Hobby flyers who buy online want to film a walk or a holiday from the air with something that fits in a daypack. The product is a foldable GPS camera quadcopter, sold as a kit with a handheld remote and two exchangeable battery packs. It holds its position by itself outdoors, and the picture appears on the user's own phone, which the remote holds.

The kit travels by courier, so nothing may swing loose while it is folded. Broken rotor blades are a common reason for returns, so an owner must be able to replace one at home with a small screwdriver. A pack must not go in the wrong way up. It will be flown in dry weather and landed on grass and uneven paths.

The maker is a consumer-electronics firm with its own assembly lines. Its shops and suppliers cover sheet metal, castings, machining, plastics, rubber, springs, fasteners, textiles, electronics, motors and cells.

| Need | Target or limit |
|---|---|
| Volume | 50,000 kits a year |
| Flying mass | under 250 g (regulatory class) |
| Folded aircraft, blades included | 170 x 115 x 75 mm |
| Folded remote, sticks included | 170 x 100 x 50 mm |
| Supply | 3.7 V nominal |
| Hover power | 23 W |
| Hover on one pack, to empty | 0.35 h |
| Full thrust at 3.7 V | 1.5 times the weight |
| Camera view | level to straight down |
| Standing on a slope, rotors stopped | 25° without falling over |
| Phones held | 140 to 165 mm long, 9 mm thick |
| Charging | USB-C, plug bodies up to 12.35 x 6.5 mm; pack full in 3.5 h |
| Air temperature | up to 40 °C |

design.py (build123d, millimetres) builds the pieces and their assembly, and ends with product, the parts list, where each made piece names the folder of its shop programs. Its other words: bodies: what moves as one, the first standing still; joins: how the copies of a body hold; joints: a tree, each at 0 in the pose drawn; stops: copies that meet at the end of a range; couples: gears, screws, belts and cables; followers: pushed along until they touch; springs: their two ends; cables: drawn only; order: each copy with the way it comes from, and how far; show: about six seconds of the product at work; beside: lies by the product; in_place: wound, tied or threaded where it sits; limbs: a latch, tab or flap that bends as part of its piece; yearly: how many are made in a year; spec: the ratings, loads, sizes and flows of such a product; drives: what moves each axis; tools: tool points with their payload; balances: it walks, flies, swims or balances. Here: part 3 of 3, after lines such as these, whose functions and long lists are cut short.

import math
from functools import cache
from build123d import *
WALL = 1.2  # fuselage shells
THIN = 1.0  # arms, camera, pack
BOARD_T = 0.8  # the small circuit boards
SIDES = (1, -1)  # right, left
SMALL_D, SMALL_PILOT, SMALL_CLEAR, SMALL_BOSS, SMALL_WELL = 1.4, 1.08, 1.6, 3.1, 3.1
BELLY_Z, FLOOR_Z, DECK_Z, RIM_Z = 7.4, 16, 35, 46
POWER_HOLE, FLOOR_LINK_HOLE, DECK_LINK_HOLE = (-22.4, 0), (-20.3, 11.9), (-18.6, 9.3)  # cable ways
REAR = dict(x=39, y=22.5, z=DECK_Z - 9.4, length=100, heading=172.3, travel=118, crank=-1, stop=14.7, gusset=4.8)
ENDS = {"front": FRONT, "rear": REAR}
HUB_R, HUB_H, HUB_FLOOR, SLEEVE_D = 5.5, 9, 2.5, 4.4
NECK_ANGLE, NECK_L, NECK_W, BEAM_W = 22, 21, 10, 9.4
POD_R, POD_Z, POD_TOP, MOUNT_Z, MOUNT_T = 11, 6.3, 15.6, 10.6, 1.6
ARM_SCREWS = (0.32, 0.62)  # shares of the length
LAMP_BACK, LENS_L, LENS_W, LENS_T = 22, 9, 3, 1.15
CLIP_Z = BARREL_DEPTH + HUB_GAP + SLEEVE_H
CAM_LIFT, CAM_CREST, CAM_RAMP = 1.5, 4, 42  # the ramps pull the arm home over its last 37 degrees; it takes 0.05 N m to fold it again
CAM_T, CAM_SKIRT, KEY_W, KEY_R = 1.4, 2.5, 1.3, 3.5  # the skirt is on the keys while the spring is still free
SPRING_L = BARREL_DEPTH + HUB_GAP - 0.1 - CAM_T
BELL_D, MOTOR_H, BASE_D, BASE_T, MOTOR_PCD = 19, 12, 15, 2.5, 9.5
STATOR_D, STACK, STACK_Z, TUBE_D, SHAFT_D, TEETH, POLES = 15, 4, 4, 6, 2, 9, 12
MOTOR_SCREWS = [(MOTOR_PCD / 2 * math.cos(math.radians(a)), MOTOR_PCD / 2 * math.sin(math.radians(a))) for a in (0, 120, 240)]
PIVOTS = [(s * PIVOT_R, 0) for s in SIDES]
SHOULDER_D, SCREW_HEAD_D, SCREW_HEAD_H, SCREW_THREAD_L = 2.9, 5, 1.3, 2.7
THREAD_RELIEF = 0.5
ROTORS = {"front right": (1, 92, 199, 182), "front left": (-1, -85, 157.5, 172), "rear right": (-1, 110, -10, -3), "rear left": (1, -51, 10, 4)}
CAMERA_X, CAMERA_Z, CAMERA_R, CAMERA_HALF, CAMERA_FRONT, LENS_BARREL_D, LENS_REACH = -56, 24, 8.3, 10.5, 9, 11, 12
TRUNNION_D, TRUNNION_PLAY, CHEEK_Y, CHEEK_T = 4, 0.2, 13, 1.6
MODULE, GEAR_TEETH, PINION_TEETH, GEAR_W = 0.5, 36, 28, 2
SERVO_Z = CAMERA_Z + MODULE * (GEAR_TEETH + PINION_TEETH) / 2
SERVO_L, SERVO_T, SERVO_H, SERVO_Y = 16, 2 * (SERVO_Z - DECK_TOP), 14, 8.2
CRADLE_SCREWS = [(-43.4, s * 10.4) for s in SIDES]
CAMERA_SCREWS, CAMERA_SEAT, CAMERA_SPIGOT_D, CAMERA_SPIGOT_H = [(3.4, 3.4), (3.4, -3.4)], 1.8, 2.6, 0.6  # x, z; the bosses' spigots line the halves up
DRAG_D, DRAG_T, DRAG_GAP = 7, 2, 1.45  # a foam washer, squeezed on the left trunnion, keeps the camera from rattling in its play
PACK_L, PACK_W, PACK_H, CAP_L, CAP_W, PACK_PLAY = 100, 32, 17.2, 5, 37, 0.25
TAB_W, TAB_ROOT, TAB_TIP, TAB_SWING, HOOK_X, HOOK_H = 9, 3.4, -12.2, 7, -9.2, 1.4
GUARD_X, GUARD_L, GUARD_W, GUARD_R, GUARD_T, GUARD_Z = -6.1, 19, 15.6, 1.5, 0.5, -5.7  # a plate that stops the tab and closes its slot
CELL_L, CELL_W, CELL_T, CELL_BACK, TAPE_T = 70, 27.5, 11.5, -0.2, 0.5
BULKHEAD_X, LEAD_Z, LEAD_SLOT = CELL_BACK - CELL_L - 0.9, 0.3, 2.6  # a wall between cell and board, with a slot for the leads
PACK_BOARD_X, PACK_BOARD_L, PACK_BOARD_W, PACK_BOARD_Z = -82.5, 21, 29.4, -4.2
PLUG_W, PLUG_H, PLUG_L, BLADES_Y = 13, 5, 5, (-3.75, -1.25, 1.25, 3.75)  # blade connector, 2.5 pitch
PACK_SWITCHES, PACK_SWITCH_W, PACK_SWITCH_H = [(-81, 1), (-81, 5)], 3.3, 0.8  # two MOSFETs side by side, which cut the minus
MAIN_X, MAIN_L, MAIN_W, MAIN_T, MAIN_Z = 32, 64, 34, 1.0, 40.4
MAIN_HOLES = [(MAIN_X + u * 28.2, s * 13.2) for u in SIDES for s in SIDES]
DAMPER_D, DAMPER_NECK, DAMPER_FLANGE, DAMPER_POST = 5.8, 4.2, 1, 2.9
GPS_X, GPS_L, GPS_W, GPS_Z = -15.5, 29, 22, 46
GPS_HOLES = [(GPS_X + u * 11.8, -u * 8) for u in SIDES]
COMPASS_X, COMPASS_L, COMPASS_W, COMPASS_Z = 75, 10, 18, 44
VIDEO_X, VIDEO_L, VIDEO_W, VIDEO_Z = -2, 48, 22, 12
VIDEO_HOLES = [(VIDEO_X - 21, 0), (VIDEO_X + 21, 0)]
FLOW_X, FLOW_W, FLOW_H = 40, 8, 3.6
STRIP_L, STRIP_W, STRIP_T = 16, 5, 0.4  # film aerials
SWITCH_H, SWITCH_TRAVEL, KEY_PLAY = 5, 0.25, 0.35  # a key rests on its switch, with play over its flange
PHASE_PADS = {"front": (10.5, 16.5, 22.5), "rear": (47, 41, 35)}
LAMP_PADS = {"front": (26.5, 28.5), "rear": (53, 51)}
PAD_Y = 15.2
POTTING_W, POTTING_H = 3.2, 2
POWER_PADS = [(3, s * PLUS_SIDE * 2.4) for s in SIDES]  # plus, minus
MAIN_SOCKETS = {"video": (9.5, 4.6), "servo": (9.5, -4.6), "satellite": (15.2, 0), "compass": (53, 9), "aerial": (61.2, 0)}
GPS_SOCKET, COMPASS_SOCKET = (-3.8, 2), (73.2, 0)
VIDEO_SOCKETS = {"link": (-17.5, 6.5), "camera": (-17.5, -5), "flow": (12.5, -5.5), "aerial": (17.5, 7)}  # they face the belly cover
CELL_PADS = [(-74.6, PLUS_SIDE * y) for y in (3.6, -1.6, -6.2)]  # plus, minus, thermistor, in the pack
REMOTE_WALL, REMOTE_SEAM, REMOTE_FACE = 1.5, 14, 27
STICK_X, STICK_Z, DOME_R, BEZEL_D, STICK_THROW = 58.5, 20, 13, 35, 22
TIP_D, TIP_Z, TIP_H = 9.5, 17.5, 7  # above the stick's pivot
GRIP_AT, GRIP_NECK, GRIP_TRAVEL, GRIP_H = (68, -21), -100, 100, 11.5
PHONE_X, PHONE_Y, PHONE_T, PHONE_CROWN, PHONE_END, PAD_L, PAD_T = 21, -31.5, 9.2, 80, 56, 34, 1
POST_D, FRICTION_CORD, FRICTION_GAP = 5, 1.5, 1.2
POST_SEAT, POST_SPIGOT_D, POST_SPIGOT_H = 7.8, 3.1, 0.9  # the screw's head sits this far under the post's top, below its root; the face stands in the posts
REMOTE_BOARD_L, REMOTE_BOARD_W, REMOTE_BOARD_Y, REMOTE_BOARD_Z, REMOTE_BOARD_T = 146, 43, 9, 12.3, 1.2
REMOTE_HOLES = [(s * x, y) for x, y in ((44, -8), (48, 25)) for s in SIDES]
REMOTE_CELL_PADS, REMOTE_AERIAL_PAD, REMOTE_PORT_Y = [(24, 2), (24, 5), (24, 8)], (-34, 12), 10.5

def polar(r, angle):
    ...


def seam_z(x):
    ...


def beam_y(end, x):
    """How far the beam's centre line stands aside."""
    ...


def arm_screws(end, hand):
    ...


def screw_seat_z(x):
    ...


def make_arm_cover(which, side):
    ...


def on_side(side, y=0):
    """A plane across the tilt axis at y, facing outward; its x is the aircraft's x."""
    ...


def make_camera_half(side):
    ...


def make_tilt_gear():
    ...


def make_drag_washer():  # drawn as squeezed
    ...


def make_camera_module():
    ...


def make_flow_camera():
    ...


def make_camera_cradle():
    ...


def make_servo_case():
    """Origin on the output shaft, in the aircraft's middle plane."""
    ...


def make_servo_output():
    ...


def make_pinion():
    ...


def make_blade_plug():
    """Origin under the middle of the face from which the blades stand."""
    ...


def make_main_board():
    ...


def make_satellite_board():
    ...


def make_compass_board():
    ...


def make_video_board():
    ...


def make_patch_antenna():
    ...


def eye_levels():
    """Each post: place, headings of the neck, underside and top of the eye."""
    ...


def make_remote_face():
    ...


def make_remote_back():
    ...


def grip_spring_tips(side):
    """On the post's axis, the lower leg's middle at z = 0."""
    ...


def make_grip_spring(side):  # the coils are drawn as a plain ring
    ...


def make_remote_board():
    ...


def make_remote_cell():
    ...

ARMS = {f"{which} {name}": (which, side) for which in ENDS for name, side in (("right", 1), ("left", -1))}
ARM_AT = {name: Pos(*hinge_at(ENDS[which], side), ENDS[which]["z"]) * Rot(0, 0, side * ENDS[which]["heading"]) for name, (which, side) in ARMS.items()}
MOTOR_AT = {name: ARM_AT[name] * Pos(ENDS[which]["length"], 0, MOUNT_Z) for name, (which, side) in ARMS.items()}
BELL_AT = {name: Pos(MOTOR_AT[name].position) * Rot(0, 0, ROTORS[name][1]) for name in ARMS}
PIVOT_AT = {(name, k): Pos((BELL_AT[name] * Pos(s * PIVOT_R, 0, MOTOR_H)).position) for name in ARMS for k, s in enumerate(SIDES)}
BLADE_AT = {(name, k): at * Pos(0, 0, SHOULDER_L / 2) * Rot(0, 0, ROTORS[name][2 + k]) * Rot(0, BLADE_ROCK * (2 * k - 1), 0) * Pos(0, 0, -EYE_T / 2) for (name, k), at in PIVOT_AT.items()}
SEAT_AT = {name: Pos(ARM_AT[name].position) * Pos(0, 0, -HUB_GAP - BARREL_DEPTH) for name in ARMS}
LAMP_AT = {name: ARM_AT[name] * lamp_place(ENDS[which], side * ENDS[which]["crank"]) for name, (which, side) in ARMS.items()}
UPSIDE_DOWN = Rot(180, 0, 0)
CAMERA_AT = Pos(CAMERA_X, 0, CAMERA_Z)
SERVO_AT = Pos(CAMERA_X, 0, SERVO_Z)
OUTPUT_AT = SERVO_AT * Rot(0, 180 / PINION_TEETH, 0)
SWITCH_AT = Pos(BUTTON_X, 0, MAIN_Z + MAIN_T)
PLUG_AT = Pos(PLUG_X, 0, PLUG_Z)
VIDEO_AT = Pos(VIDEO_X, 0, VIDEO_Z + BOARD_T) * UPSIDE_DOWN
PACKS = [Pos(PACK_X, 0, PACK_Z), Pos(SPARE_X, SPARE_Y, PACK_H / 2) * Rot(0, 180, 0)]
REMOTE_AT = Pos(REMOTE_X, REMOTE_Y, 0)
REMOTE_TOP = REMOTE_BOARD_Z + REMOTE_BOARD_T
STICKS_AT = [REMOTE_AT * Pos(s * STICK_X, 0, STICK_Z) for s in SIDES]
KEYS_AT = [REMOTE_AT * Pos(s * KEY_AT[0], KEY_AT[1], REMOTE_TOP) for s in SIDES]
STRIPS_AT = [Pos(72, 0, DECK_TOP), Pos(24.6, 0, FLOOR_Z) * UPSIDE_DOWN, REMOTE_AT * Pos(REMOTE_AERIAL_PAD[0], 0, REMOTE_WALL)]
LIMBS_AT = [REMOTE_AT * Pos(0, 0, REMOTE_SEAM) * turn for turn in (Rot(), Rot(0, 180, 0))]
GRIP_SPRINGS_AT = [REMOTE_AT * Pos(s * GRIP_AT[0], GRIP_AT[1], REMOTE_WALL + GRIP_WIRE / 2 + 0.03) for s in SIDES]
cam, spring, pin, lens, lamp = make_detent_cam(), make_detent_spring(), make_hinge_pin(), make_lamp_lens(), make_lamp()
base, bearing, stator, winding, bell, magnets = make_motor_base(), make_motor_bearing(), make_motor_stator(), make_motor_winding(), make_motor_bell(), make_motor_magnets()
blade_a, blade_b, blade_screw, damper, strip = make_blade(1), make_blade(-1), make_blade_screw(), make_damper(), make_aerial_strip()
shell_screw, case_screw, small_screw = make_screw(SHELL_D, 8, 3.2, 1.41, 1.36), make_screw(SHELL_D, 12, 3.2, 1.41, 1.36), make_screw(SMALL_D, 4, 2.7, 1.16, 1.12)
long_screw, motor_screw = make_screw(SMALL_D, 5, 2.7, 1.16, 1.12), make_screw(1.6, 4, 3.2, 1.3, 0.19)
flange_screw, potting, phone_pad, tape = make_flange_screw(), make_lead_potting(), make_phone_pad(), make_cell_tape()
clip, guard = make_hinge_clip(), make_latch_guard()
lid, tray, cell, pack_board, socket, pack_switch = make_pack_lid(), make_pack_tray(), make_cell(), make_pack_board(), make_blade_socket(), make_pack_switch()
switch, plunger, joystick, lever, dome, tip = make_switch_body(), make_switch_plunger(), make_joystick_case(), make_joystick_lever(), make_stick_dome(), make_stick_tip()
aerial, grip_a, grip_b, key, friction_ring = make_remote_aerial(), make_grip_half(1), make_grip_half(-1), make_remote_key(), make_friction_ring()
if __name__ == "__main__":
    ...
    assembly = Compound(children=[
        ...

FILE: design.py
        ARM_AT["front left"] * make_arm_cover("front", -1),  # Front left arm cover-1
        ARM_AT["rear right"] * make_arm_cover("rear", 1),  # Rear right arm cover-1
        ARM_AT["rear left"] * make_arm_cover("rear", -1),  # Rear left arm cover-1
        *[ARM_AT[n] * Pos(*at, screw_seat_z(at[0])) * UPSIDE_DOWN * small_screw for n, (w, s) in ARMS.items() for at in arm_screws(ENDS[w], s * ENDS[w]["crank"])],  # Small screw
        *[at * lens for at in LAMP_AT.values()],  # Lamp lens
        *[at * Pos(0, 0, LENS_T) * lamp for at in LAMP_AT.values()],  # Lamp
        *[at * pin for at in SEAT_AT.values()],  # Hinge pin
        *[at * Pos(0, 0, CLIP_Z) * Rot(0, 0, 90 - 90 * ARMS[n][1]) * clip for n, at in SEAT_AT.items()],  # Hinge clip
        *[at * spring for at in SEAT_AT.values()],  # Detent spring
        *[at * Pos(0, 0, SPRING_L + CAM_T) * cam for at in SEAT_AT.values()],  # Detent cam
        *[at * base for at in MOTOR_AT.values()],  # Motor base
        *[at * Pos(0, 0, z) * bearing for at in MOTOR_AT.values() for z in (0.8, STACK_Z + STACK - 2.1)],  # Motor bearing
        *[at * stator for at in MOTOR_AT.values()],  # Motor stator
        *[at * winding for at in MOTOR_AT.values()],  # Motor winding
        *[at * bell for at in BELL_AT.values()],  # Motor bell
        *[at * magnets for at in BELL_AT.values()],  # Motor magnets
        *[at * Pos(*p, -MOUNT_T) * UPSIDE_DOWN * motor_screw for at in MOTOR_AT.values() for p in MOTOR_SCREWS],  # Motor screw
        *[at * blade_a for (n, k), at in BLADE_AT.items() if ROTORS[n][0] > 0],  # Blade A
        *[at * blade_b for (n, k), at in BLADE_AT.items() if ROTORS[n][0] < 0],  # Blade B
        *[at * blade_screw for at in PIVOT_AT.values()],  # Blade screw
        CAMERA_AT * make_camera_cradle(),  # Camera cradle-1
        *[Pos(*at, DECK_Z - WALL) * UPSIDE_DOWN * long_screw for at in CRADLE_SCREWS],  # Long screw
        CAMERA_AT * make_camera_half(1),  # Camera right half-1
        CAMERA_AT * make_camera_half(-1),  # Camera left half-1
        CAMERA_AT * on_side(1, CAMERA_HALF).location * make_tilt_gear(),  # Tilt gear-1
        CAMERA_AT * on_side(-1, CHEEK_Y - DRAG_GAP).location * make_drag_washer(),  # Drag washer-1
        CAMERA_AT * make_camera_module(),  # Camera module-1
        *[CAMERA_AT * Pos(x, -CAMERA_SEAT, z) * Rot(90, 0, 0) * long_screw for x, z in CAMERA_SCREWS],  # Long screw
        SERVO_AT * make_servo_case(),  # Servo case-1
        OUTPUT_AT * make_servo_output(),  # Servo output-1
        OUTPUT_AT * on_side(1, CAMERA_HALF + 0.1).location * make_pinion(),  # Pinion-1
        Pos(MAIN_X, 0, MAIN_Z) * make_main_board(),  # Main board-1
        *[Pos(*at, MAIN_Z) * damper for at in MAIN_HOLES],  # Damper
        *[Pos(*at, MAIN_Z + MAIN_T + DAMPER_FLANGE - 0.2) * flange_screw for at in MAIN_HOLES],  # Flange screw
        *[Pos(min(PHASE_PADS[w]), s * PAD_Y, MAIN_Z + MAIN_T) * potting for w, s in ARMS.values()],  # Lead potting
        *[at * switch for at in (SWITCH_AT, *KEYS_AT)],  # Switch body
        *[at * plunger for at in (SWITCH_AT, *KEYS_AT)],  # Switch plunger
        Pos(GPS_X, 0, GPS_Z) * make_satellite_board(),  # Satellite board-1
        Pos(GPS_X, 0, GPS_Z + BOARD_T) * make_patch_antenna(),  # Patch antenna-1
        *[Pos(*at, GPS_Z + BOARD_T) * small_screw for at in GPS_HOLES],  # Small screw
        Pos(COMPASS_X, 0, COMPASS_Z) * make_compass_board(),  # Compass board-1
        VIDEO_AT * make_video_board(),  # Video board-1
        *[Pos(*at, VIDEO_Z) * UPSIDE_DOWN * small_screw for at in VIDEO_HOLES],  # Small screw
        Pos(FLOW_X, 0, BELLY_Z + WALL) * make_flow_camera(),  # Flow camera-1
        *[at * strip for at in STRIPS_AT],  # Aerial strip
        PLUG_AT * make_blade_plug(),  # Blade plug-1
        *[at * lid for at in PACKS],  # Pack lid
        *[at * tray for at in PACKS],  # Pack tray
        *[at * Pos(CELL_BACK - CELL_L / 2, 0, PACK_H / 2 - THIN - TAPE_T - CELL_T / 2) * cell for at in PACKS],  # Cell
        *[at * Pos(GUARD_X, 0, GUARD_Z) * guard for at in PACKS],  # Latch guard
        *[at * Pos(CELL_BACK - CELL_L / 2, 0, PACK_H / 2 - THIN - TAPE_T / 2) * tape for at in PACKS],  # Cell tape
        *[at * Pos(PACK_BOARD_X, 0, PACK_BOARD_Z) * pack_board for at in PACKS],  # Pack board
        *[at * Pos(CAP_L - PACK_L, 0, PACK_BOARD_Z + BOARD_T) * socket for at in PACKS],  # Blade socket
        *[at * Pos(*p, PACK_BOARD_Z + BOARD_T) * pack_switch for at in PACKS for p in PACK_SWITCHES],  # Pack switch
        REMOTE_AT * make_remote_back(),  # Remote back-1
        REMOTE_AT * make_remote_face(),  # Remote face-1
        REMOTE_AT * Pos(0, REMOTE_BOARD_Y, REMOTE_BOARD_Z) * make_remote_board(),  # Remote board-1
        REMOTE_AT * Pos(0, 3.5, REMOTE_WALL) * make_remote_cell(),  # Remote cell-1
        *[REMOTE_AT * Pos(*at, REMOTE_TOP) * long_screw for at in REMOTE_HOLES],  # Long screw
        *[REMOTE_AT * Pos(*at, top - POST_SEAT) * UPSIDE_DOWN * case_screw for at, _, _, top in eye_levels()],  # Case screw
        *[REMOTE_AT * Pos(*at, under - FRICTION_GAP / 2) * friction_ring for at, _, under, _ in eye_levels()[:2]],  # Friction ring
        GRIP_SPRINGS_AT[0] * make_grip_spring(1),  # Right grip spring-1
        GRIP_SPRINGS_AT[1] * make_grip_spring(-1),  # Left grip spring-1
        *[at * Pos(0, 0, 0.2) * aerial for at in LIMBS_AT],  # Remote aerial
        *[at * grip_a for at in LIMBS_AT],  # Grip half A
        *[at * grip_b for at in LIMBS_AT],  # Grip half B
        *[at * Pos(PHONE_X, PHONE_Y - PHONE_CROWN, 0) * Rot(0, 0, -math.degrees(PAD_L / PHONE_CROWN) / 2) * phone_pad for at in LIMBS_AT],  # Phone pad
        *[at * joystick for at in STICKS_AT],  # Joystick case
        *[at * lever for at in STICKS_AT],  # Joystick lever
        *[at * dome for at in STICKS_AT],  # Stick dome
        *[at * Pos(0, 0, TIP_Z) * tip for at in STICKS_AT],  # Stick tip
        *[at * Pos(0, 0, REMOTE_FACE - REMOTE_WALL - KEY_PLAY - REMOTE_TOP) * key for at in KEYS_AT],  # Remote key
    ])

# The product

GREY, BLACK, RIBBON, UP, DOWN = "#46443f plastic", "black plastic", "#c8791e plastic", [0, 0, 1], [0, 0, -1]
MOTOR = "brushless outrunner motor 1504, 4000 KV, 0.15 ohm, 3.7 V, 6 A, with leads"
SERVO = "sub-micro servo 2 g, 16 x 14 x 7.6, 180 degrees, plastic gears 200:1, 3.7 V, 0.02 N m"
JOYSTICK = "thumb joystick 13 x 13, two 10 k potentiometers, spring centred"
SWITCH = "tactile switch 6 x 6 x 5, surface mount, 1.6 N"


def made(name, material, finish=GREY):
    return name, {"folder": name.lower().replace(" ", "_"), "material": material, "finish": finish}


def bought(name, what, material, finish, grams, **more):
    return name, {"bought": what, "material": material, "finish": finish, "grams": grams, **more}


def tapped(places, d, pitch, z0, z1):
    return [{"male": False, "d": d, "pitch": pitch, "from": [*at, z0], "to": [*at, z1]} for at in places]


def copies(piece, first, count=1):
    return [f"{piece}-{first + k}" for k in range(count)]


def put(what, way=None, travel=30):
    return {"put": [what] if isinstance(what, str) else what, **({"from": list(way), "travel": travel} if way else {})}


def point(place, *at):
    return [round(v, 2) for v in (place * Pos(*at)).position]


def cable(d, finish, *runs):
    """A lead through runs (body, points), which leaves each point along the mean direction of the legs that meet there."""
    stops = [(body, Vector(*at)) for body, points in runs for at in points]
    legs = [(b - a).normalized() for (_, a), (_, b) in zip(stops, stops[1:])]
    ways = [legs[0], *((a + b).normalized() for a, b in zip(legs, legs[1:])), legs[-1]]
    return {"d": d, "finish": finish, "through": [[body, [round(v, 2) for v in at], [round(v, 3) for v in way]] for (body, at), way in zip(stops, ways)]}


def cores(colours, *way):
    """Leads side by side in the fuselage."""
    return [cable(0.6, f"{colour} rubber", ("fuselage", [(x, y + 0.7 * (k - (len(colours) - 1) / 2), z) for x, y, z in way])) for k, colour in enumerate(colours)]


def arm_lead(name, k, lamp):
    """Lead k of a motor (three) or a lamp (two): along the beam past the screw bosses, round the hinge pin, up out of the hub and on to the main board."""
    which, side = ARMS[name]
    end, lane = ENDS[which], -1 if lamp else 1
    hand, length, lift = side * end["crank"], end["length"], 0.8 * k - 0.6 if lamp else k - 1
    along = lambda x, aside, up: (x, hand * (beam_y(end, x) + aside), seam_z(x) + up)
    start = ([along(length - LAMP_BACK - LENS_L / 2, -0.4 - 0.8 * k, -1.75), along(length - LAMP_BACK - 8.5, -1 - 0.8 * k, lift - 0.5)] if lamp else
             [(length - 5.3, hand * (k - 1), MOUNT_Z + 3), (length - 8.2, hand * (k - 1), MOUNT_Z + 1.4), along(length - 14, k - 0.6, 0.6), along(length - LAMP_BACK - 2, 1.6 + 0.4 * k, 0.2 + 0.6 * lift)])
    run = [along(x, lane * 2.6, lift) for x in (ARM_SCREWS[1] * length, 0.47 * length, ARM_SCREWS[0] * length)] + [along(18, lane * 2.4 - 0.6, lift), along(8, lane * 2.8, lift)]
    last = 163 - 12 * k if lamp else 182 - 17 * k
    turn = [(*polar(3.4, hand * (NECK_ANGLE + lane * a)), z) for a, z in ((last - 90, 4.4 + lift), (last - 45, 5.2 + 0.8 * lift), (last - 12, 7.2), (last, HUB_H + 0.6))]
    x, y, z = point(ARM_AT[name], *turn[-1])
    pad_x, top, n = (LAMP_PADS if lamp else PHASE_PADS)[which][k], MAIN_Z + MAIN_T, 3 + k if lamp else 2 - k
    if which == "front":
        inside = [(end["x"] - 4 + 0.85 * n, side * (12.3 + 0.25 * n), 47.4), *((end["x"] + back, side * (10.6 + 0.9 * n), 47.6) for back in (5, 15)), (pad_x - 7, side * (12.2 + 0.8 * n), 47.6), (pad_x - 1.2, side * PAD_Y, top + 4.6)]
    else:
        inside = [(x, y, 41), ((3 * x + pad_x) / 4, y - side * 0.9, 45.4), ((x + 5 * pad_x) / 6, side * (PAD_Y + 0.8), 46.4)]
    finish = ("red", "black")[k] if lamp else ("red", "black", "yellow")[k]
    return cable(0.6 if lamp else 0.9, f"{finish} rubber", (f"{name} arm", [point(ARM_AT[name], *at) for at in start + run + turn]), ("fuselage", [*inside, (pad_x, side * PAD_Y, top + POTTING_H + 0.6), (pad_x, side * PAD_Y, top)]))

def cell_leads(body, place):
    x, z = CELL_BACK - CELL_L, PACK_BOARD_Z + BOARD_T
    return [cable(d, f"{finish} rubber", (body, [point(place, *at) for at in ((x, y, LEAD_Z), (x - 1.6, y, LEAD_Z), (pad_x + 0.6, y, -1.2), (pad_x, y, z))]))
            for (pad_x, y), d, finish in zip(CELL_PADS, (2.2, 2.2, 0.5), ("red", "black", "white"))]


NUMBER = {name: k + 1 for k, name in enumerate(ARMS)}
BLADES = {(name, k): f"Blade {'A' if ROTORS[name][0] > 0 else 'B'}-{2 * (ARMS[name][0] == 'rear') + k + 1}" for name, k in BLADE_AT}
BLADE_JOINTS = {(name, k): f"{name} {('upper', 'lower')[k]} blade" for name, k in BLADE_AT}
SWING = {(name, k): (ROTORS[name][1] + 180 * k - ROTORS[name][2 + k] + 180) % 360 - 180 for name, k in BLADE_AT}  # from folded to flung out
OPEN = {f"{name} arm": ENDS[which]["travel"] for name, (which, side) in ARMS.items()}
STATORS = {name: [f"Motor {part}-{n}" for part in ("base", "stator", "winding")] + copies("Motor bearing", 2 * n - 1, 2) for name, n in NUMBER.items()}
BELLS = {name: [f"Motor bell-{n}", f"Motor magnets-{n}"] for name, n in NUMBER.items()}
PACK_PIECES = ("Pack lid", "Pack tray", "Cell", "Cell tape", "Pack board", "Blade socket", "Latch guard")
CLEAR_OF_FRONT = -100  # the folded rear blades are turned outward by this before their arm is opened

bodies, joints, stops, followers, springs, drives, arm_groups = {"fuselage": []}, [], [], [], [], [], []
for name, (which, side) in ARMS.items():
    end, n, arm = ENDS[which], NUMBER[name], f"{name.capitalize()} arm"
    shell, seat, rear = ("Middle frame-1" if which == "front" else "Lower shell-1"), point(SEAT_AT[name], 0, 0, 0), f"rear {name.split()[1]}"
    outward = {f"{rear} rotor": CLEAR_OF_FRONT}
    bodies[f"{name} arm"] = [f"{arm}-1", f"{arm} cover-1", *copies("Small screw", 2 * n + 2, 2), f"Lamp lens-{n}", f"Lamp-{n}", *STATORS[name], *copies("Motor screw", 3 * n - 2, 3)]
    bodies[f"{name} cam"] = [f"Detent cam-{n}"]
    bodies[f"{name} rotor"] = [*BELLS[name], *copies("Blade screw", 2 * n - 1, 2)]
    joints += [{"name": f"{name} arm", "type": "hinge", "on": "fuselage", "moves": f"{name} arm", "at": point(ARM_AT[name], 0, 0, 0), "axis": [0, 0, side * end["crank"]], "range": [0, end["travel"]],
                "holds_by": [f"Detent cam-{n}", f"{arm}-1"], "after": outward | ({f"{rear} arm": REAR["travel"]} if which == "front" else {})},
               {"name": f"{name} cam", "type": "slide", "on": "fuselage", "moves": f"{name} cam", "at": seat, "axis": DOWN, "range": [0, CAM_LIFT + 0.1]},
               {"name": f"{name} rotor", "type": "hinge", "on": f"{name} arm", "moves": f"{name} rotor", "at": point(MOTOR_AT[name], 0, 0, MOTOR_H), "axis": [0, 0, ROTORS[name][0]], "after": OPEN}]
    for k in (0, 1):  # a blade swings from folded to well past straight, where it comes up to its partner; the spin holds it straight
        bodies[BLADE_JOINTS[name, k]] = [BLADES[name, k]]
        joints.append({"name": BLADE_JOINTS[name, k], "type": "hinge", "on": f"{name} rotor", "moves": BLADE_JOINTS[name, k], "at": point(PIVOT_AT[name, k], 0, 0, 0),
                       "axis": [0, 0, math.copysign(1, SWING[name, k])], "range": [0, abs(SWING[name, k]) + 120], "holds_by": "load", "after": OPEN})
    stops += [{"joint": f"{name} arm", "at": at, "between": [f"{arm}-1", shell]} for at in (0, end["travel"])]
    followers.append({"joint": f"{name} cam", "between": [f"Detent cam-{n}", f"{arm}-1"], "toward": -1})
    springs.append({"copy": f"Detent spring-{n}", "from": ["fuselage", seat], "to": [f"{name} cam", point(SEAT_AT[name], 0, 0, SPRING_L)]})
    drives.append({"joint": f"{name} rotor", "by": [f"Motor stator-{n}", f"Motor magnets-{n}"], "rated": 0.008, "peak": 0.013, "speed": 54000})  # 2.4 mN m an ampere; 9,000 rpm under its blades
    arm_groups.append({"group": f"{name} arm", "steps": [
        put(f"{arm}-1"), put(f"Lamp lens-{n}", UP), put(f"Lamp-{n}", UP), put(STATORS[name] + BELLS[name], UP), put(copies("Motor screw", 3 * n - 2, 3), DOWN),
        put(f"{arm} cover-1", UP), put(copies("Small screw", 2 * n + 2, 2), DOWN)]})

bodies |= {"camera": ["Camera right half-1", "Camera left half-1", "Camera module-1", "Tilt gear-1", "Drag washer-1", *copies("Long screw", 3, 2)], "pinion": ["Servo output-1", "Pinion-1"],
           "button": ["Power button-1", "Switch plunger-1"], "pack": [*(f"{piece}-1" for piece in PACK_PIECES), *copies("Pack switch", 1, 2)],
           "spare pack": [*(f"{piece}-2" for piece in PACK_PIECES), *copies("Pack switch", 3, 2)]}
joints += [{"name": "camera tilt", "type": "hinge", "on": "fuselage", "moves": "camera", "at": point(CAMERA_AT, 0, 0, 0), "axis": [0, -1, 0], "range": [0, 90]},
           {"name": "pinion", "type": "hinge", "on": "fuselage", "moves": "pinion", "at": point(SERVO_AT, 0, 0, 0), "axis": [0, -1, 0]},
           {"name": "power button", "type": "slide", "on": "fuselage", "moves": "button", "at": point(SWITCH_AT, 0, 0, SWITCH_H), "axis": DOWN, "range": [0, SWITCH_TRAVEL], "holds_by": ["Switch plunger-1", "Switch body-1"]},
           {"name": "pack", "type": "slide", "on": "fuselage", "moves": "pack", "at": point(PACKS[0], 0, 0, 0), "axis": [1, 0, 0], "range": [0, PACK_L - CAP_L], "comes_out": True,
            "after": {"latch": TAB_SWING}, "holds_by": ["Pack lid-1", "Lower shell-1"]},
           {"name": "spare pack", "type": "slide", "on": "fuselage", "moves": "spare pack", "at": point(PACKS[1], 0, 0, 0), "axis": [-1, 0, 0], "range": [0, 130], "loose": True}]
drives.append({"joint": "camera tilt", "by": ["Servo case-1", "Servo output-1"], "rated": 0.012, "peak": 0.023, "speed": 30})

REMOTE_LIMBS = {"remote upper aerial": ["Remote aerial-1"], "remote lower aerial": ["Remote aerial-2"], "remote right grip": ["Phone pad-1", "Grip half A-1", "Grip half B-2"],
                "remote left grip": ["Phone pad-2", "Grip half B-1", "Grip half A-2"]}
bodies |= REMOTE_LIMBS
for n, ((name, limb), (at, (folded, opened), under, _)) in enumerate(zip(REMOTE_LIMBS.items(), eye_levels()), 1):
    joints.append({"name": name, "type": "hinge", "on": "fuselage", "moves": name, "at": point(REMOTE_AT, *at, under), "axis": [0, 0, math.copysign(1, opened - folded)],
                   "range": [0, abs(opened - folded)], **({"holds_by": [f"Friction ring-{n}", limb[-1]]} if "aerial" in name else {})})
for hand, side, at in zip(("right", "left"), SIDES, GRIP_SPRINGS_AT):
    name, (foot_at, tip_at) = f"remote {hand} grip", grip_spring_tips(side)
    springs.append({"copy": f"{hand.capitalize()} grip spring-1", "from": ["fuselage", point(at, *foot_at)], "to": [name, point(at, *tip_at)]})
    stops += [{"joint": name, "at": angle, "between": [REMOTE_LIMBS[name][-1], "Remote back-1"]} for angle in (0, GRIP_TRAVEL)]
for n, name in enumerate(("remote right", "remote left"), 1):
    bodies |= {f"{name} stick": [f"Joystick lever-{n}", f"Stick dome-{n}", f"Stick tip-{n}"], f"{name} key": [f"Remote key-{n}", f"Switch plunger-{n + 1}"]}
    joints += [{"name": f"{name} stick", "type": "ball", "on": "fuselage", "moves": f"{name} stick", "at": point(STICKS_AT[n - 1], 0, 0, 0), "axis": UP,
                "range": {"tilt": [-STICK_THROW, STICK_THROW], "lean": [-STICK_THROW, STICK_THROW]}, "holds_by": [f"Joystick lever-{n}", f"Joystick case-{n}"]},
               {"name": f"{name} key", "type": "slide", "on": "fuselage", "moves": f"{name} key", "at": point(KEYS_AT[n - 1], 0, 0, SWITCH_H), "axis": DOWN, "range": [0, SWITCH_TRAVEL],
                "holds_by": [f"Switch plunger-{n + 1}", f"Switch body-{n + 1}"]}]
remote_steps = [
    {"group": "remote board", "steps": [put("Remote board-1"), *(put([f"{fixed}-{n + k}", f"{moving}-{n + k}"], UP) for fixed, moving, k in (("Joystick case", "Joystick lever", 0), ("Switch body", "Switch plunger", 1)) for n in (1, 2))]},
    *({"group": name, "steps": [put(limb[2]), put(limb[1], UP), put(limb[0], [0, 1, 0])]} for name, limb in REMOTE_LIMBS.items() if "grip" in name),
    {"group": "remote", "steps": [
        put("Remote back-1"), put(["Remote cell-1", "Aerial strip-3"], UP), put("@remote board", UP), put(copies("Long screw", 5, 4), UP), put(copies("Friction ring", 1, 2), UP), put("Remote aerial-2", UP), put("Remote aerial-1", UP),
        put(["Right grip spring-1", "Left grip spring-1"], UP), put("@remote right grip", UP), put("@remote left grip", UP), put(copies("Stick dome", 1, 2), UP), put(copies("Remote key", 1, 2), UP), put("Remote face-1", UP, 40),
        put(copies("Case screw", 1, 4), DOWN), put(copies("Stick tip", 1, 2), UP)]}]


def hinge_steps(*names):
    """The pins are pressed in from below; each arm is pushed down on its spring, and the clip goes on from the side."""
    stack = [put([f"{piece}-{NUMBER[name]}" for name in names], way, 40) for piece, way in (("Hinge pin", DOWN), ("Detent spring", UP), ("Detent cam", UP))]
    return stack + [step for name in names for step in (put(f"@{name} arm", UP, 50), put(f"Hinge clip-{NUMBER[name]}", [0, ARMS[name][1], 0], 15))]


def pack_group(n):
    return [{"group": f"pack board {n}", "steps": [put(f"Pack board-{n}"), put(copies("Pack switch", 2 * n - 1, 2), [0, 0, 3 - 2 * n]), put(f"Blade socket-{n}", [0, 0, 3 - 2 * n])]},
            {"group": f"pack lid {n}", "steps": [put(f"Pack lid-{n}"), put(f"Latch guard-{n}", [0, 0, 3 - 2 * n])]},
            {"group": f"pack {n}", "steps": [put(f"Pack tray-{n}"), *(put(what, [0, 0, 2 * n - 3]) for what in (f"Cell tape-{n}", f"Cell-{n}", f"@pack board {n}", f"@pack lid {n}"))]}]


TOP = MAIN_Z + MAIN_T
product = {
    "name": "Folding GPS camera quadcopter",
    "yearly": 50000,
    "pieces": dict([
        *(made(name, "ABS") for name in ("Top shell", "Middle frame", "Lower shell", "Belly cover", "Spine panel", "Power button", "Camera cradle", "Camera right half", "Camera left half")),
        *(made(name, "PC-ABS") for name in ("Pack lid", "Pack tray")),
        *(made(f"{name.capitalize()} {piece}", material) for name in ARMS for piece, material in (("arm", "PA6-GF30"), ("arm cover", "ABS"))),
        *(made(name, "ABS") for name in ("Remote face", "Remote back", "Remote aerial", "Grip half A", "Grip half B", "Remote key")),
        made("Stick dome", "ABS", "#33322f gloss plastic"), made("Stick tip", "aluminium 6061-T6", "aluminium"),
        made("Light ring", "PC", "white plastic"), made("Lamp lens", "PC", "clear"), made("Detent cam", "acetal (POM)", "white plastic"), made("Pinion", "acetal (POM)", "white plastic"),
        made("Tilt gear", "acetal (POM)", BLACK),
        made("Blade A", "PA6-GF30", "#504d48 plastic"), made("Blade B", "PA6-GF30", "#504d48 plastic"), made("Damper", "silicone", "#d9772b rubber"),
        made("Detent spring", "stainless steel 304", "stainless steel"), made("Hinge pin", "cold-heading steel C10C", "nickel"), made("Latch guard", "PC", BLACK),
        *(made(f"{hand} grip spring", "spring steel", "blackened steel") for hand in ("Right", "Left")),
        ("Blade screw", made("Blade screw", "cold-heading steel C10C", "nickel")[1] | {"threads": [{"male": True, "d": 2, "pitch": 0.4, "from": [0, 0, -SCREW_THREAD_L], "to": [0, 0, -0.4]}]}),
        *(made(f"{name} board", "FR4", "green") for name in ("Main", "Satellite", "Compass", "Video", "Pack", "Remote")),
        ("Shell screw", {"bought": "TAPPING 1.7x8"}), ("Long screw", {"bought": "TAPPING 1.4x5"}), ("Small screw", {"bought": "TAPPING 1.4x4"}),
        ("Case screw", {"bought": "TAPPING 1.7x12"}), ("Friction ring", {"bought": "ORING 5x1.5"}), ("Motor screw", {"bought": "ISO7045 M1.6x4"}), ("Hinge clip", {"bought": "DIN6799 1.9"}),
        bought("Flange screw", "thread-forming screw 1.4 x 4, flange head 5", "steel", "blackened steel", 0.15, threads=[{"male": True, "d": SMALL_D, "pitch": -0.45, "from": [0, 0, 0], "to": [0, 0, -4]}]),
        bought("Lead potting", "white polyurethane fixing compound", "polyurethane rubber", "white rubber", 0.15),
        bought("Cell tape", "double-sided foam tape 60 x 22 x 0.5", "polyethylene foam", "white foam", 0.1),
        bought("Drag washer", "foam washer 7 x 4 x 2", "polyurethane foam", "black foam", 0.01),
        bought("Phone pad", "self-adhesive rubber pad 34 x 8 x 1", "rubber", "black rubber", 0.3),
        bought("Motor base", MOTOR, "aluminium", "black anodised", 0.9, threads=tapped(MOTOR_SCREWS, 1.6, 0.35, 0, BASE_T)),
        bought("Motor bearing", MOTOR, "steel", "steel", 0.2), bought("Motor stator", MOTOR, "silicon steel", "#3f6b4a paint", 2.1), bought("Motor winding", MOTOR, "copper", "copper", 1.5),
        bought("Motor bell", MOTOR, "aluminium and steel", "#e6e2d8 aluminium", 2.7, threads=tapped(PIVOTS, 2, 0.4, MOTOR_H - THREAD_RELIEF, MOTOR_H - SCREW_THREAD_L)),
        bought("Motor magnets", MOTOR, "neodymium", "nickel", 1.4),
        bought("Servo case", SERVO, "pa6", BLACK, 1.9), bought("Servo output", SERVO, "pom", "white plastic", 0.1),
        bought("Switch body", SWITCH, "pa6", BLACK, 0.25), bought("Switch plunger", SWITCH, "pom", "grey plastic", 0.03),
        bought("Camera module", "wide-angle camera module 8.5 x 8.5, M7 lens, 2.8 V 0.2 W, with ribbon", "glass and plastic", "gloss black plastic", 1.2),
        bought("Flow camera", "optical flow camera module 8 x 8, 2.8 V 0.1 W, with ribbon", "glass and plastic", "gloss black plastic", 0.5),
        bought("Lamp", "LED lamp strip 9 x 3.4 with resistor, 3.7 V 20 mA, with leads", "circuit board", "white plastic", 0.1),
        bought("Patch antenna", "ceramic GNSS patch antenna 18 x 18 x 4", "ceramic", "#cdb79e ceramic", 5.5),
        bought("Aerial strip", "self-adhesive dual-band film aerial 16 x 5, with coaxial lead and U.FL plug", "polyimide and copper", BLACK, 0.2),
        bought("Blade plug", "blade battery plug with flange, 4 way, 2.5 pitch, 24 A", "pa6 and plated brass", BLACK, 0.8),
        bought("Blade socket", "blade battery socket, 4 way, 2.5 pitch, 24 A", "pa6 and plated bronze", BLACK, 0.8),
        bought("Pack switch", "N-channel MOSFET 20 V, 2.4 milliohm at a gate voltage of 2.5 V, 3.3 x 3.3 x 0.8", "epoxy and copper", BLACK, 0.03),
        bought("Joystick case", JOYSTICK, "steel and pa6", "steel", 4), bought("Joystick lever", JOYSTICK, "pom", BLACK, 0.4),
        bought("Remote cell", "lithium polymer pouch cell 603040, 3.7 V, 700 mAh, with protection board, thermistor and leads", "foil pouch, lithium polymer", "silver foil", 14),
        bought("Cell", "lithium polymer pouch cell 112770, 3.7 V, 2200 mAh, 15 C, with thermistor and leads", "foil pouch, lithium polymer", "silver foil", 42),
    ]),
    "bodies": bodies,
    # "glue" under the cells, aerial strips and phone pads is the adhesive of a tape
    # "weld" is ultrasonic; the halves are drawn as welded, without the ridges that melt
    # Blade screws are coated with dry thread locker, and motor screws go in with wet; neither is a join here
    # "press" on the sticks is by crush ribs; the gears are driven by flats and a spline, and kept on by the cradle's cheek and the deck's slot
    "joins": [["Spine panel-1", "Top shell-1", "glue"], ["Light ring-1", "Top shell-1", "glue"], ["Flow camera-1", "Lower shell-1", "glue"], ["Camera module-1", "Camera right half-1", "glue"],
              ["Patch antenna-1", "Satellite board-1", "solder"], ["Switch body-1", "Main board-1", "solder"], ["Servo case-1", "Middle frame-1", "glue"], ["Compass board-1", "Middle frame-1", "glue"],
              *([f"Hinge pin-{n}", "Middle frame-1" if "front" in name else "Lower shell-1", "press"] for name, n in NUMBER.items()), ["Pinion-1", "Servo output-1", "press"],
              ["Tilt gear-1", "Camera right half-1", "press"], *([f"Aerial strip-{n}", shell, "glue"] for n, shell in enumerate(("Middle frame-1", "Lower shell-1", "Remote back-1"), 1)),
              *(join for name, n in NUMBER.items() for join in ([f"Lamp lens-{n}", f"{name.capitalize()} arm-1", "glue"], [f"Lamp-{n}", f"Lamp lens-{n}", "glue"])),
              ["Remote cell-1", "Remote back-1", "glue"], ["Grip half A-1", "Grip half B-2", "weld"], ["Grip half B-1", "Grip half A-2", "weld"],
              *([f"Lead potting-{n}", "Main board-1", "glue"] for n in NUMBER.values()), *([f"Phone pad-{n}", f"Grip half A-{n}", "glue"] for n in (1, 2)),
              *(join for n in (1, 2) for join in ([f"Joystick case-{n}", "Remote board-1", "solder"], [f"Switch body-{n + 1}", "Remote board-1", "solder"],
                                                  [f"Stick dome-{n}", f"Joystick lever-{n}", "press"], [f"Stick tip-{n}", f"Stick dome-{n}", "press"])),
              *(join for n in (1, 2) for join in ([f"Pack lid-{n}", f"Pack tray-{n}", "weld"], [f"Cell-{n}", f"Cell tape-{n}", "glue"], [f"Cell tape-{n}", f"Pack tray-{n}", "glue"],
                                                  [f"Blade socket-{n}", f"Pack board-{n}", "solder"], *([mosfet, f"Pack board-{n}", "solder"] for mosfet in copies("Pack switch", 2 * n - 1, 2)), [f"Latch guard-{n}", f"Pack lid-{n}", "glue"]))],
    "joints": joints,
    "stops": stops,
    "followers": followers,
    "springs": springs,
    "couples": [{"follows": "pinion", "drive": "camera tilt", "ratio": -GEAR_TEETH / PINION_TEETH, "between": ["Pinion-1", "Tilt gear-1"]}],
    "limbs": [{"name": "latch", "of": "Pack lid-1", "box": [[TAB_TIP - 0.4, -TAB_W / 2 - 0.4, -PACK_H / 2 - 2], [TAB_ROOT - 0.5, TAB_W / 2 + 0.4, THIN + 0.5 - PACK_H / 2]],
               "at": point(PACKS[0], TAB_ROOT - 0.5, 0, 0.5 - PACK_H / 2), "axis": [0, 1, 0], "range": [0, TAB_SWING]}],
    "drives": drives,
    "tools": [{"on": "Camera module-1", "at": point(CAMERA_AT, -LENS_REACH, 0, 0), "payload_kg": 0}],
    "balances": True,
    "beside": ["Pack tray-2", "Pack lid-2", "Cell-2", "Cell tape-2", "Latch guard-2", "Remote back-1", "Remote face-1", "Remote board-1", "Remote cell-1", "Aerial strip-3", *copies("Long screw", 5, 4),
               *(copy for piece in ("Remote aerial", "Grip half A", "Grip half B", "Phone pad", "Joystick case", "Joystick lever", "Stick dome", "Stick tip") for copy in copies(piece, 1, 2))],
    # Rails: VBAT, 3.7 V, 6 A in hover, 24 A at full speed and 34 A for 0.2 s as the rotors spin up, from the cell through the pack's 40 A fuse and protection switch, the blade plug and two 2.2 leads (18 AWG) to the main board;
    #   VSW, 1 A, behind the button's latch; from it 3.3 V 0.2 A by a regulator, and 5 V 0.5 A by a step-up converter for the video board (3.3, 2.8, 1.8 and 1.2 V) and the satellite board (3.3 V).
    # Motors: each by three 0.9 leads from three half bridges of its own on VBAT (10 A); sensorless, no brake. Lamps: two 0.6 leads each, from VBAT and a low-side switch.
    # Tilt servo: VSW and a pulse, three-core lead. Cameras: a ribbon each to the video board. Receiver (5 V): a four-core lead. Compass (3.3 V): a five-core lead, whose plug fits no 5 V socket. Gyro and barometer: on the main board.
    # Stop: after a long press the controller opens the latch, which stops the drives' controllers; resistors then keep their gates off. Pulling the pack cuts all.
    # The controller watches the cell's voltage, lands, and opens the latch when it is low. If it fails, the pack's switch opens: under 2.5 V, over 30 A for 1 s, and at once on a short.
    # A pack is charged out of the aircraft, whose tunnel covers its USB-C socket: 1 A, under 3 hours. Remote: its own cell, 3.3 V 0.05 A, charged at 0.28 A.
    "cables": [
        *(arm_lead(name, k, lamp) for name in ARMS for lamp in (False, True) for k in range(2 if lamp else 3)),
        *(cable(2.2, f"{finish} rubber", ("fuselage", [(POWER_HOLE[0], y, PLUG_AT.position.Z + PLUG_H), (POWER_HOLE[0], y / 2, DECK_Z), (-18, y / 2, 39.8), (-10, y / 2, 40.8), (-1.5, y * 0.8, 44), (x, y, TOP)]))
          for (x, y), finish in zip(POWER_PADS, ("red", "black"))),
        *cores(("red", "black", "yellow", "white"), (*VIDEO_SOCKETS["link"], VIDEO_Z), (-23, 6.5, 10.4), (-27, 6.7, 10.5), (-28.5, 7, 12.3), (-27, 8, 14.1), (-23.5, 11.2, 14.9), (-22, FLOOR_LINK_HOLE[1], 17.5),
               (-21, 11.7, 25), (-21, 9.6, 31), (-20.8, DECK_LINK_HOLE[1], DECK_Z + 1), (-17.5, 9.3, 40.5), (-8, 8, 42.4), (1, 7, 44.2),
               (6.5, 5.6, 46), (*MAIN_SOCKETS["video"], TOP)),
        *cores(("brown", "red", "orange"), (CAMERA_X + 0.75 * SERVO_L, -1, SERVO_Z + 1.5), (-36, -1, 42), (-28, -3.6, 41.6), (-16, -5.6, 41), (-8, -5, 41), (0, -5.2, 43.6), (6.5, -5, 46),
               (*MAIN_SOCKETS["servo"], TOP)),
        *cores(("red", "black", "green", "blue", "white"), (*COMPASS_SOCKET, COMPASS_Z + BOARD_T), (69, 0.5, 46.6), (62, 5, 47.6), (56, 8.5, 47.4), (*MAIN_SOCKETS["compass"], TOP)),
        *cores(("red", "black", "yellow", "white"), (*GPS_SOCKET, GPS_Z + BOARD_T), (-1.6, 2, 51), (6, 1, 51), (13, 0, 47.5), (*MAIN_SOCKETS["satellite"], TOP)),
        cable(0.3, RIBBON, ("camera", [point(CAMERA_AT, x, -3.5, 0) for x in (-0.3, CAMERA_R + 1)]),
              ("fuselage", [(-45, -4, 30), (-43.3, -4.3, 32.2), (-41.6, -4.6, 30), (-41.4, -5, 19.5), (-37, -5, FLOOR_Z - 0.6), (-31, -5, 13.8), (-27, -5, 11.4), (-22, -5, 11.3), (*VIDEO_SOCKETS["camera"], VIDEO_Z)])),
        cable(0.3, RIBBON, ("fuselage", [(FLOW_X - FLOW_W / 2, 0, BELLY_Z + WALL + FLOW_H - 0.3), (30, -1.5, 11.4), (23, -5, 10.8), (17, -5.5, 11), (*VIDEO_SOCKETS["flow"], VIDEO_Z)])),
        cable(0.8, "black rubber", ("fuselage", [(*MAIN_SOCKETS["aerial"], TOP), (64.2, 0, 43.4), (68.5, 0, 41), point(STRIPS_AT[0], 0, 0, STRIP_T)])),
        cable(0.8, "black rubber", ("fuselage", [(*VIDEO_SOCKETS["aerial"], VIDEO_Z), (20.4, 6, 10.6), (24, 4, 11.8), point(STRIPS_AT[1], 0, 0, STRIP_T)])),
        cable(0.8, "black rubber", ("fuselage", [point(REMOTE_AT, *REMOTE_AERIAL_PAD, REMOTE_BOARD_Z), point(STRIPS_AT[2], 0, 7, 6), point(STRIPS_AT[2], 0, 0, STRIP_T)])),
        *cell_leads("pack", PACKS[0]), *cell_leads("spare pack", PACKS[1]),
        *(cable(1, f"{finish} rubber", ("fuselage", [point(REMOTE_AT, *at) for at in ((20.75, y, 5), (x - 0.8, y, 7.4), (x, y, REMOTE_BOARD_Z))])) for (x, y), finish in zip(REMOTE_CELL_PADS, ("red", "black", "white"))),
    ],
    # Leads are no steps: each is laid before its cover goes on, and the arms' are soldered before they are potted
    "order": [
        *arm_groups, *remote_steps, *pack_group(1), *pack_group(2),
        {"group": "camera", "steps": [put("Camera right half-1"), put("Camera module-1", [0, -1, 0]), put("Camera left half-1", [0, -1, 0]), put(copies("Long screw", 3, 2), [0, -1, 0]),
                                      put("Tilt gear-1", [0, 1, 0]), put("Drag washer-1", [0, -1, 0])]},
        {"group": "cradle", "steps": [put("Camera cradle-1"), put("@camera", UP)]},
        {"group": "servo", "steps": [put(["Servo case-1", "Servo output-1"]), put("Pinion-1", [0, 1, 0])]},
        {"group": "main board", "steps": [put("Main board-1"), put(["Switch body-1", "Switch plunger-1"], UP), put(copies("Damper", 1, 4), UP)]},
        {"group": "satellite board", "steps": [put("Satellite board-1"), put("Patch antenna-1", UP)]},
        {"group": "top", "steps": [put("Top shell-1"), put("Spine panel-1", UP), put("Light ring-1", DOWN)]},
        {"group": "frame", "steps": [put("Middle frame-1"), put("@cradle", DOWN), put(copies("Long screw", 1, 2), DOWN), put("@servo", UP), put("Aerial strip-1", UP), put("Compass board-1", UP),
                                     *hinge_steps("front right", "front left")]},
        put("Lower shell-1"), put("Blade plug-1", UP), *hinge_steps("rear right", "rear left"), put("@frame", UP, 50),
        put("@main board", UP), put(copies("Flange screw", 1, 4), UP), put(copies("Lead potting", 1, 4)) | {"in_place": "poured"}, put("@satellite board", UP), put(copies("Small screw", 12, 2), UP),
        put("Power button-1", UP), put("@top", UP, 40), put(copies("Shell screw", 1, 4), DOWN, 45),
        put(["Flow camera-1", "Aerial strip-2"], DOWN), put("Video board-1", DOWN), put(copies("Small screw", 14, 2), DOWN), put("Belly cover-1", DOWN), put(copies("Small screw", 1, 3), DOWN),
        *(step for which in ("rear", "front") for k in (1, 0) for step in (put([BLADES[n, k] for n in ARMS if which in n], UP), put([f"Blade screw-{2 * NUMBER[n] - 1 + k}" for n in ARMS if which in n], UP))),
        put("@pack 1", [1, 0, 0], PACK_L + 10), put("@pack 2", UP), put("@remote", UP, 60),
    ],
    "show": [
        {"move": {f"{name} rotor": CLEAR_OF_FRONT for name in ARMS if "rear" in name} | {"spare pack": 130}, "seconds": 0.5},
        {"move": {joint: angle for joint, angle in OPEN.items() if "rear" in joint}, "seconds": 1},
        {"move": {joint: angle for joint, angle in OPEN.items() if "front" in joint}, "seconds": 1},
        {"move": {BLADE_JOINTS[key]: abs(SWING[key]) for key in SWING} | {"power button": SWITCH_TRAVEL}, "seconds": 0.7},
        {"move": {f"{name} rotor": 1080 for name in ARMS} | {"camera tilt": 90, "power button": 0}, "seconds": 1.6, "steady": True},
        {"move": {f"{name} rotor": 2160 for name in ARMS} | {"camera tilt": 0}, "seconds": 1.4, "steady": True},
    ],
    "spec": {"grams": 200, "volts": 3.7, "watts": 23, "run_hours": 0.35},
}
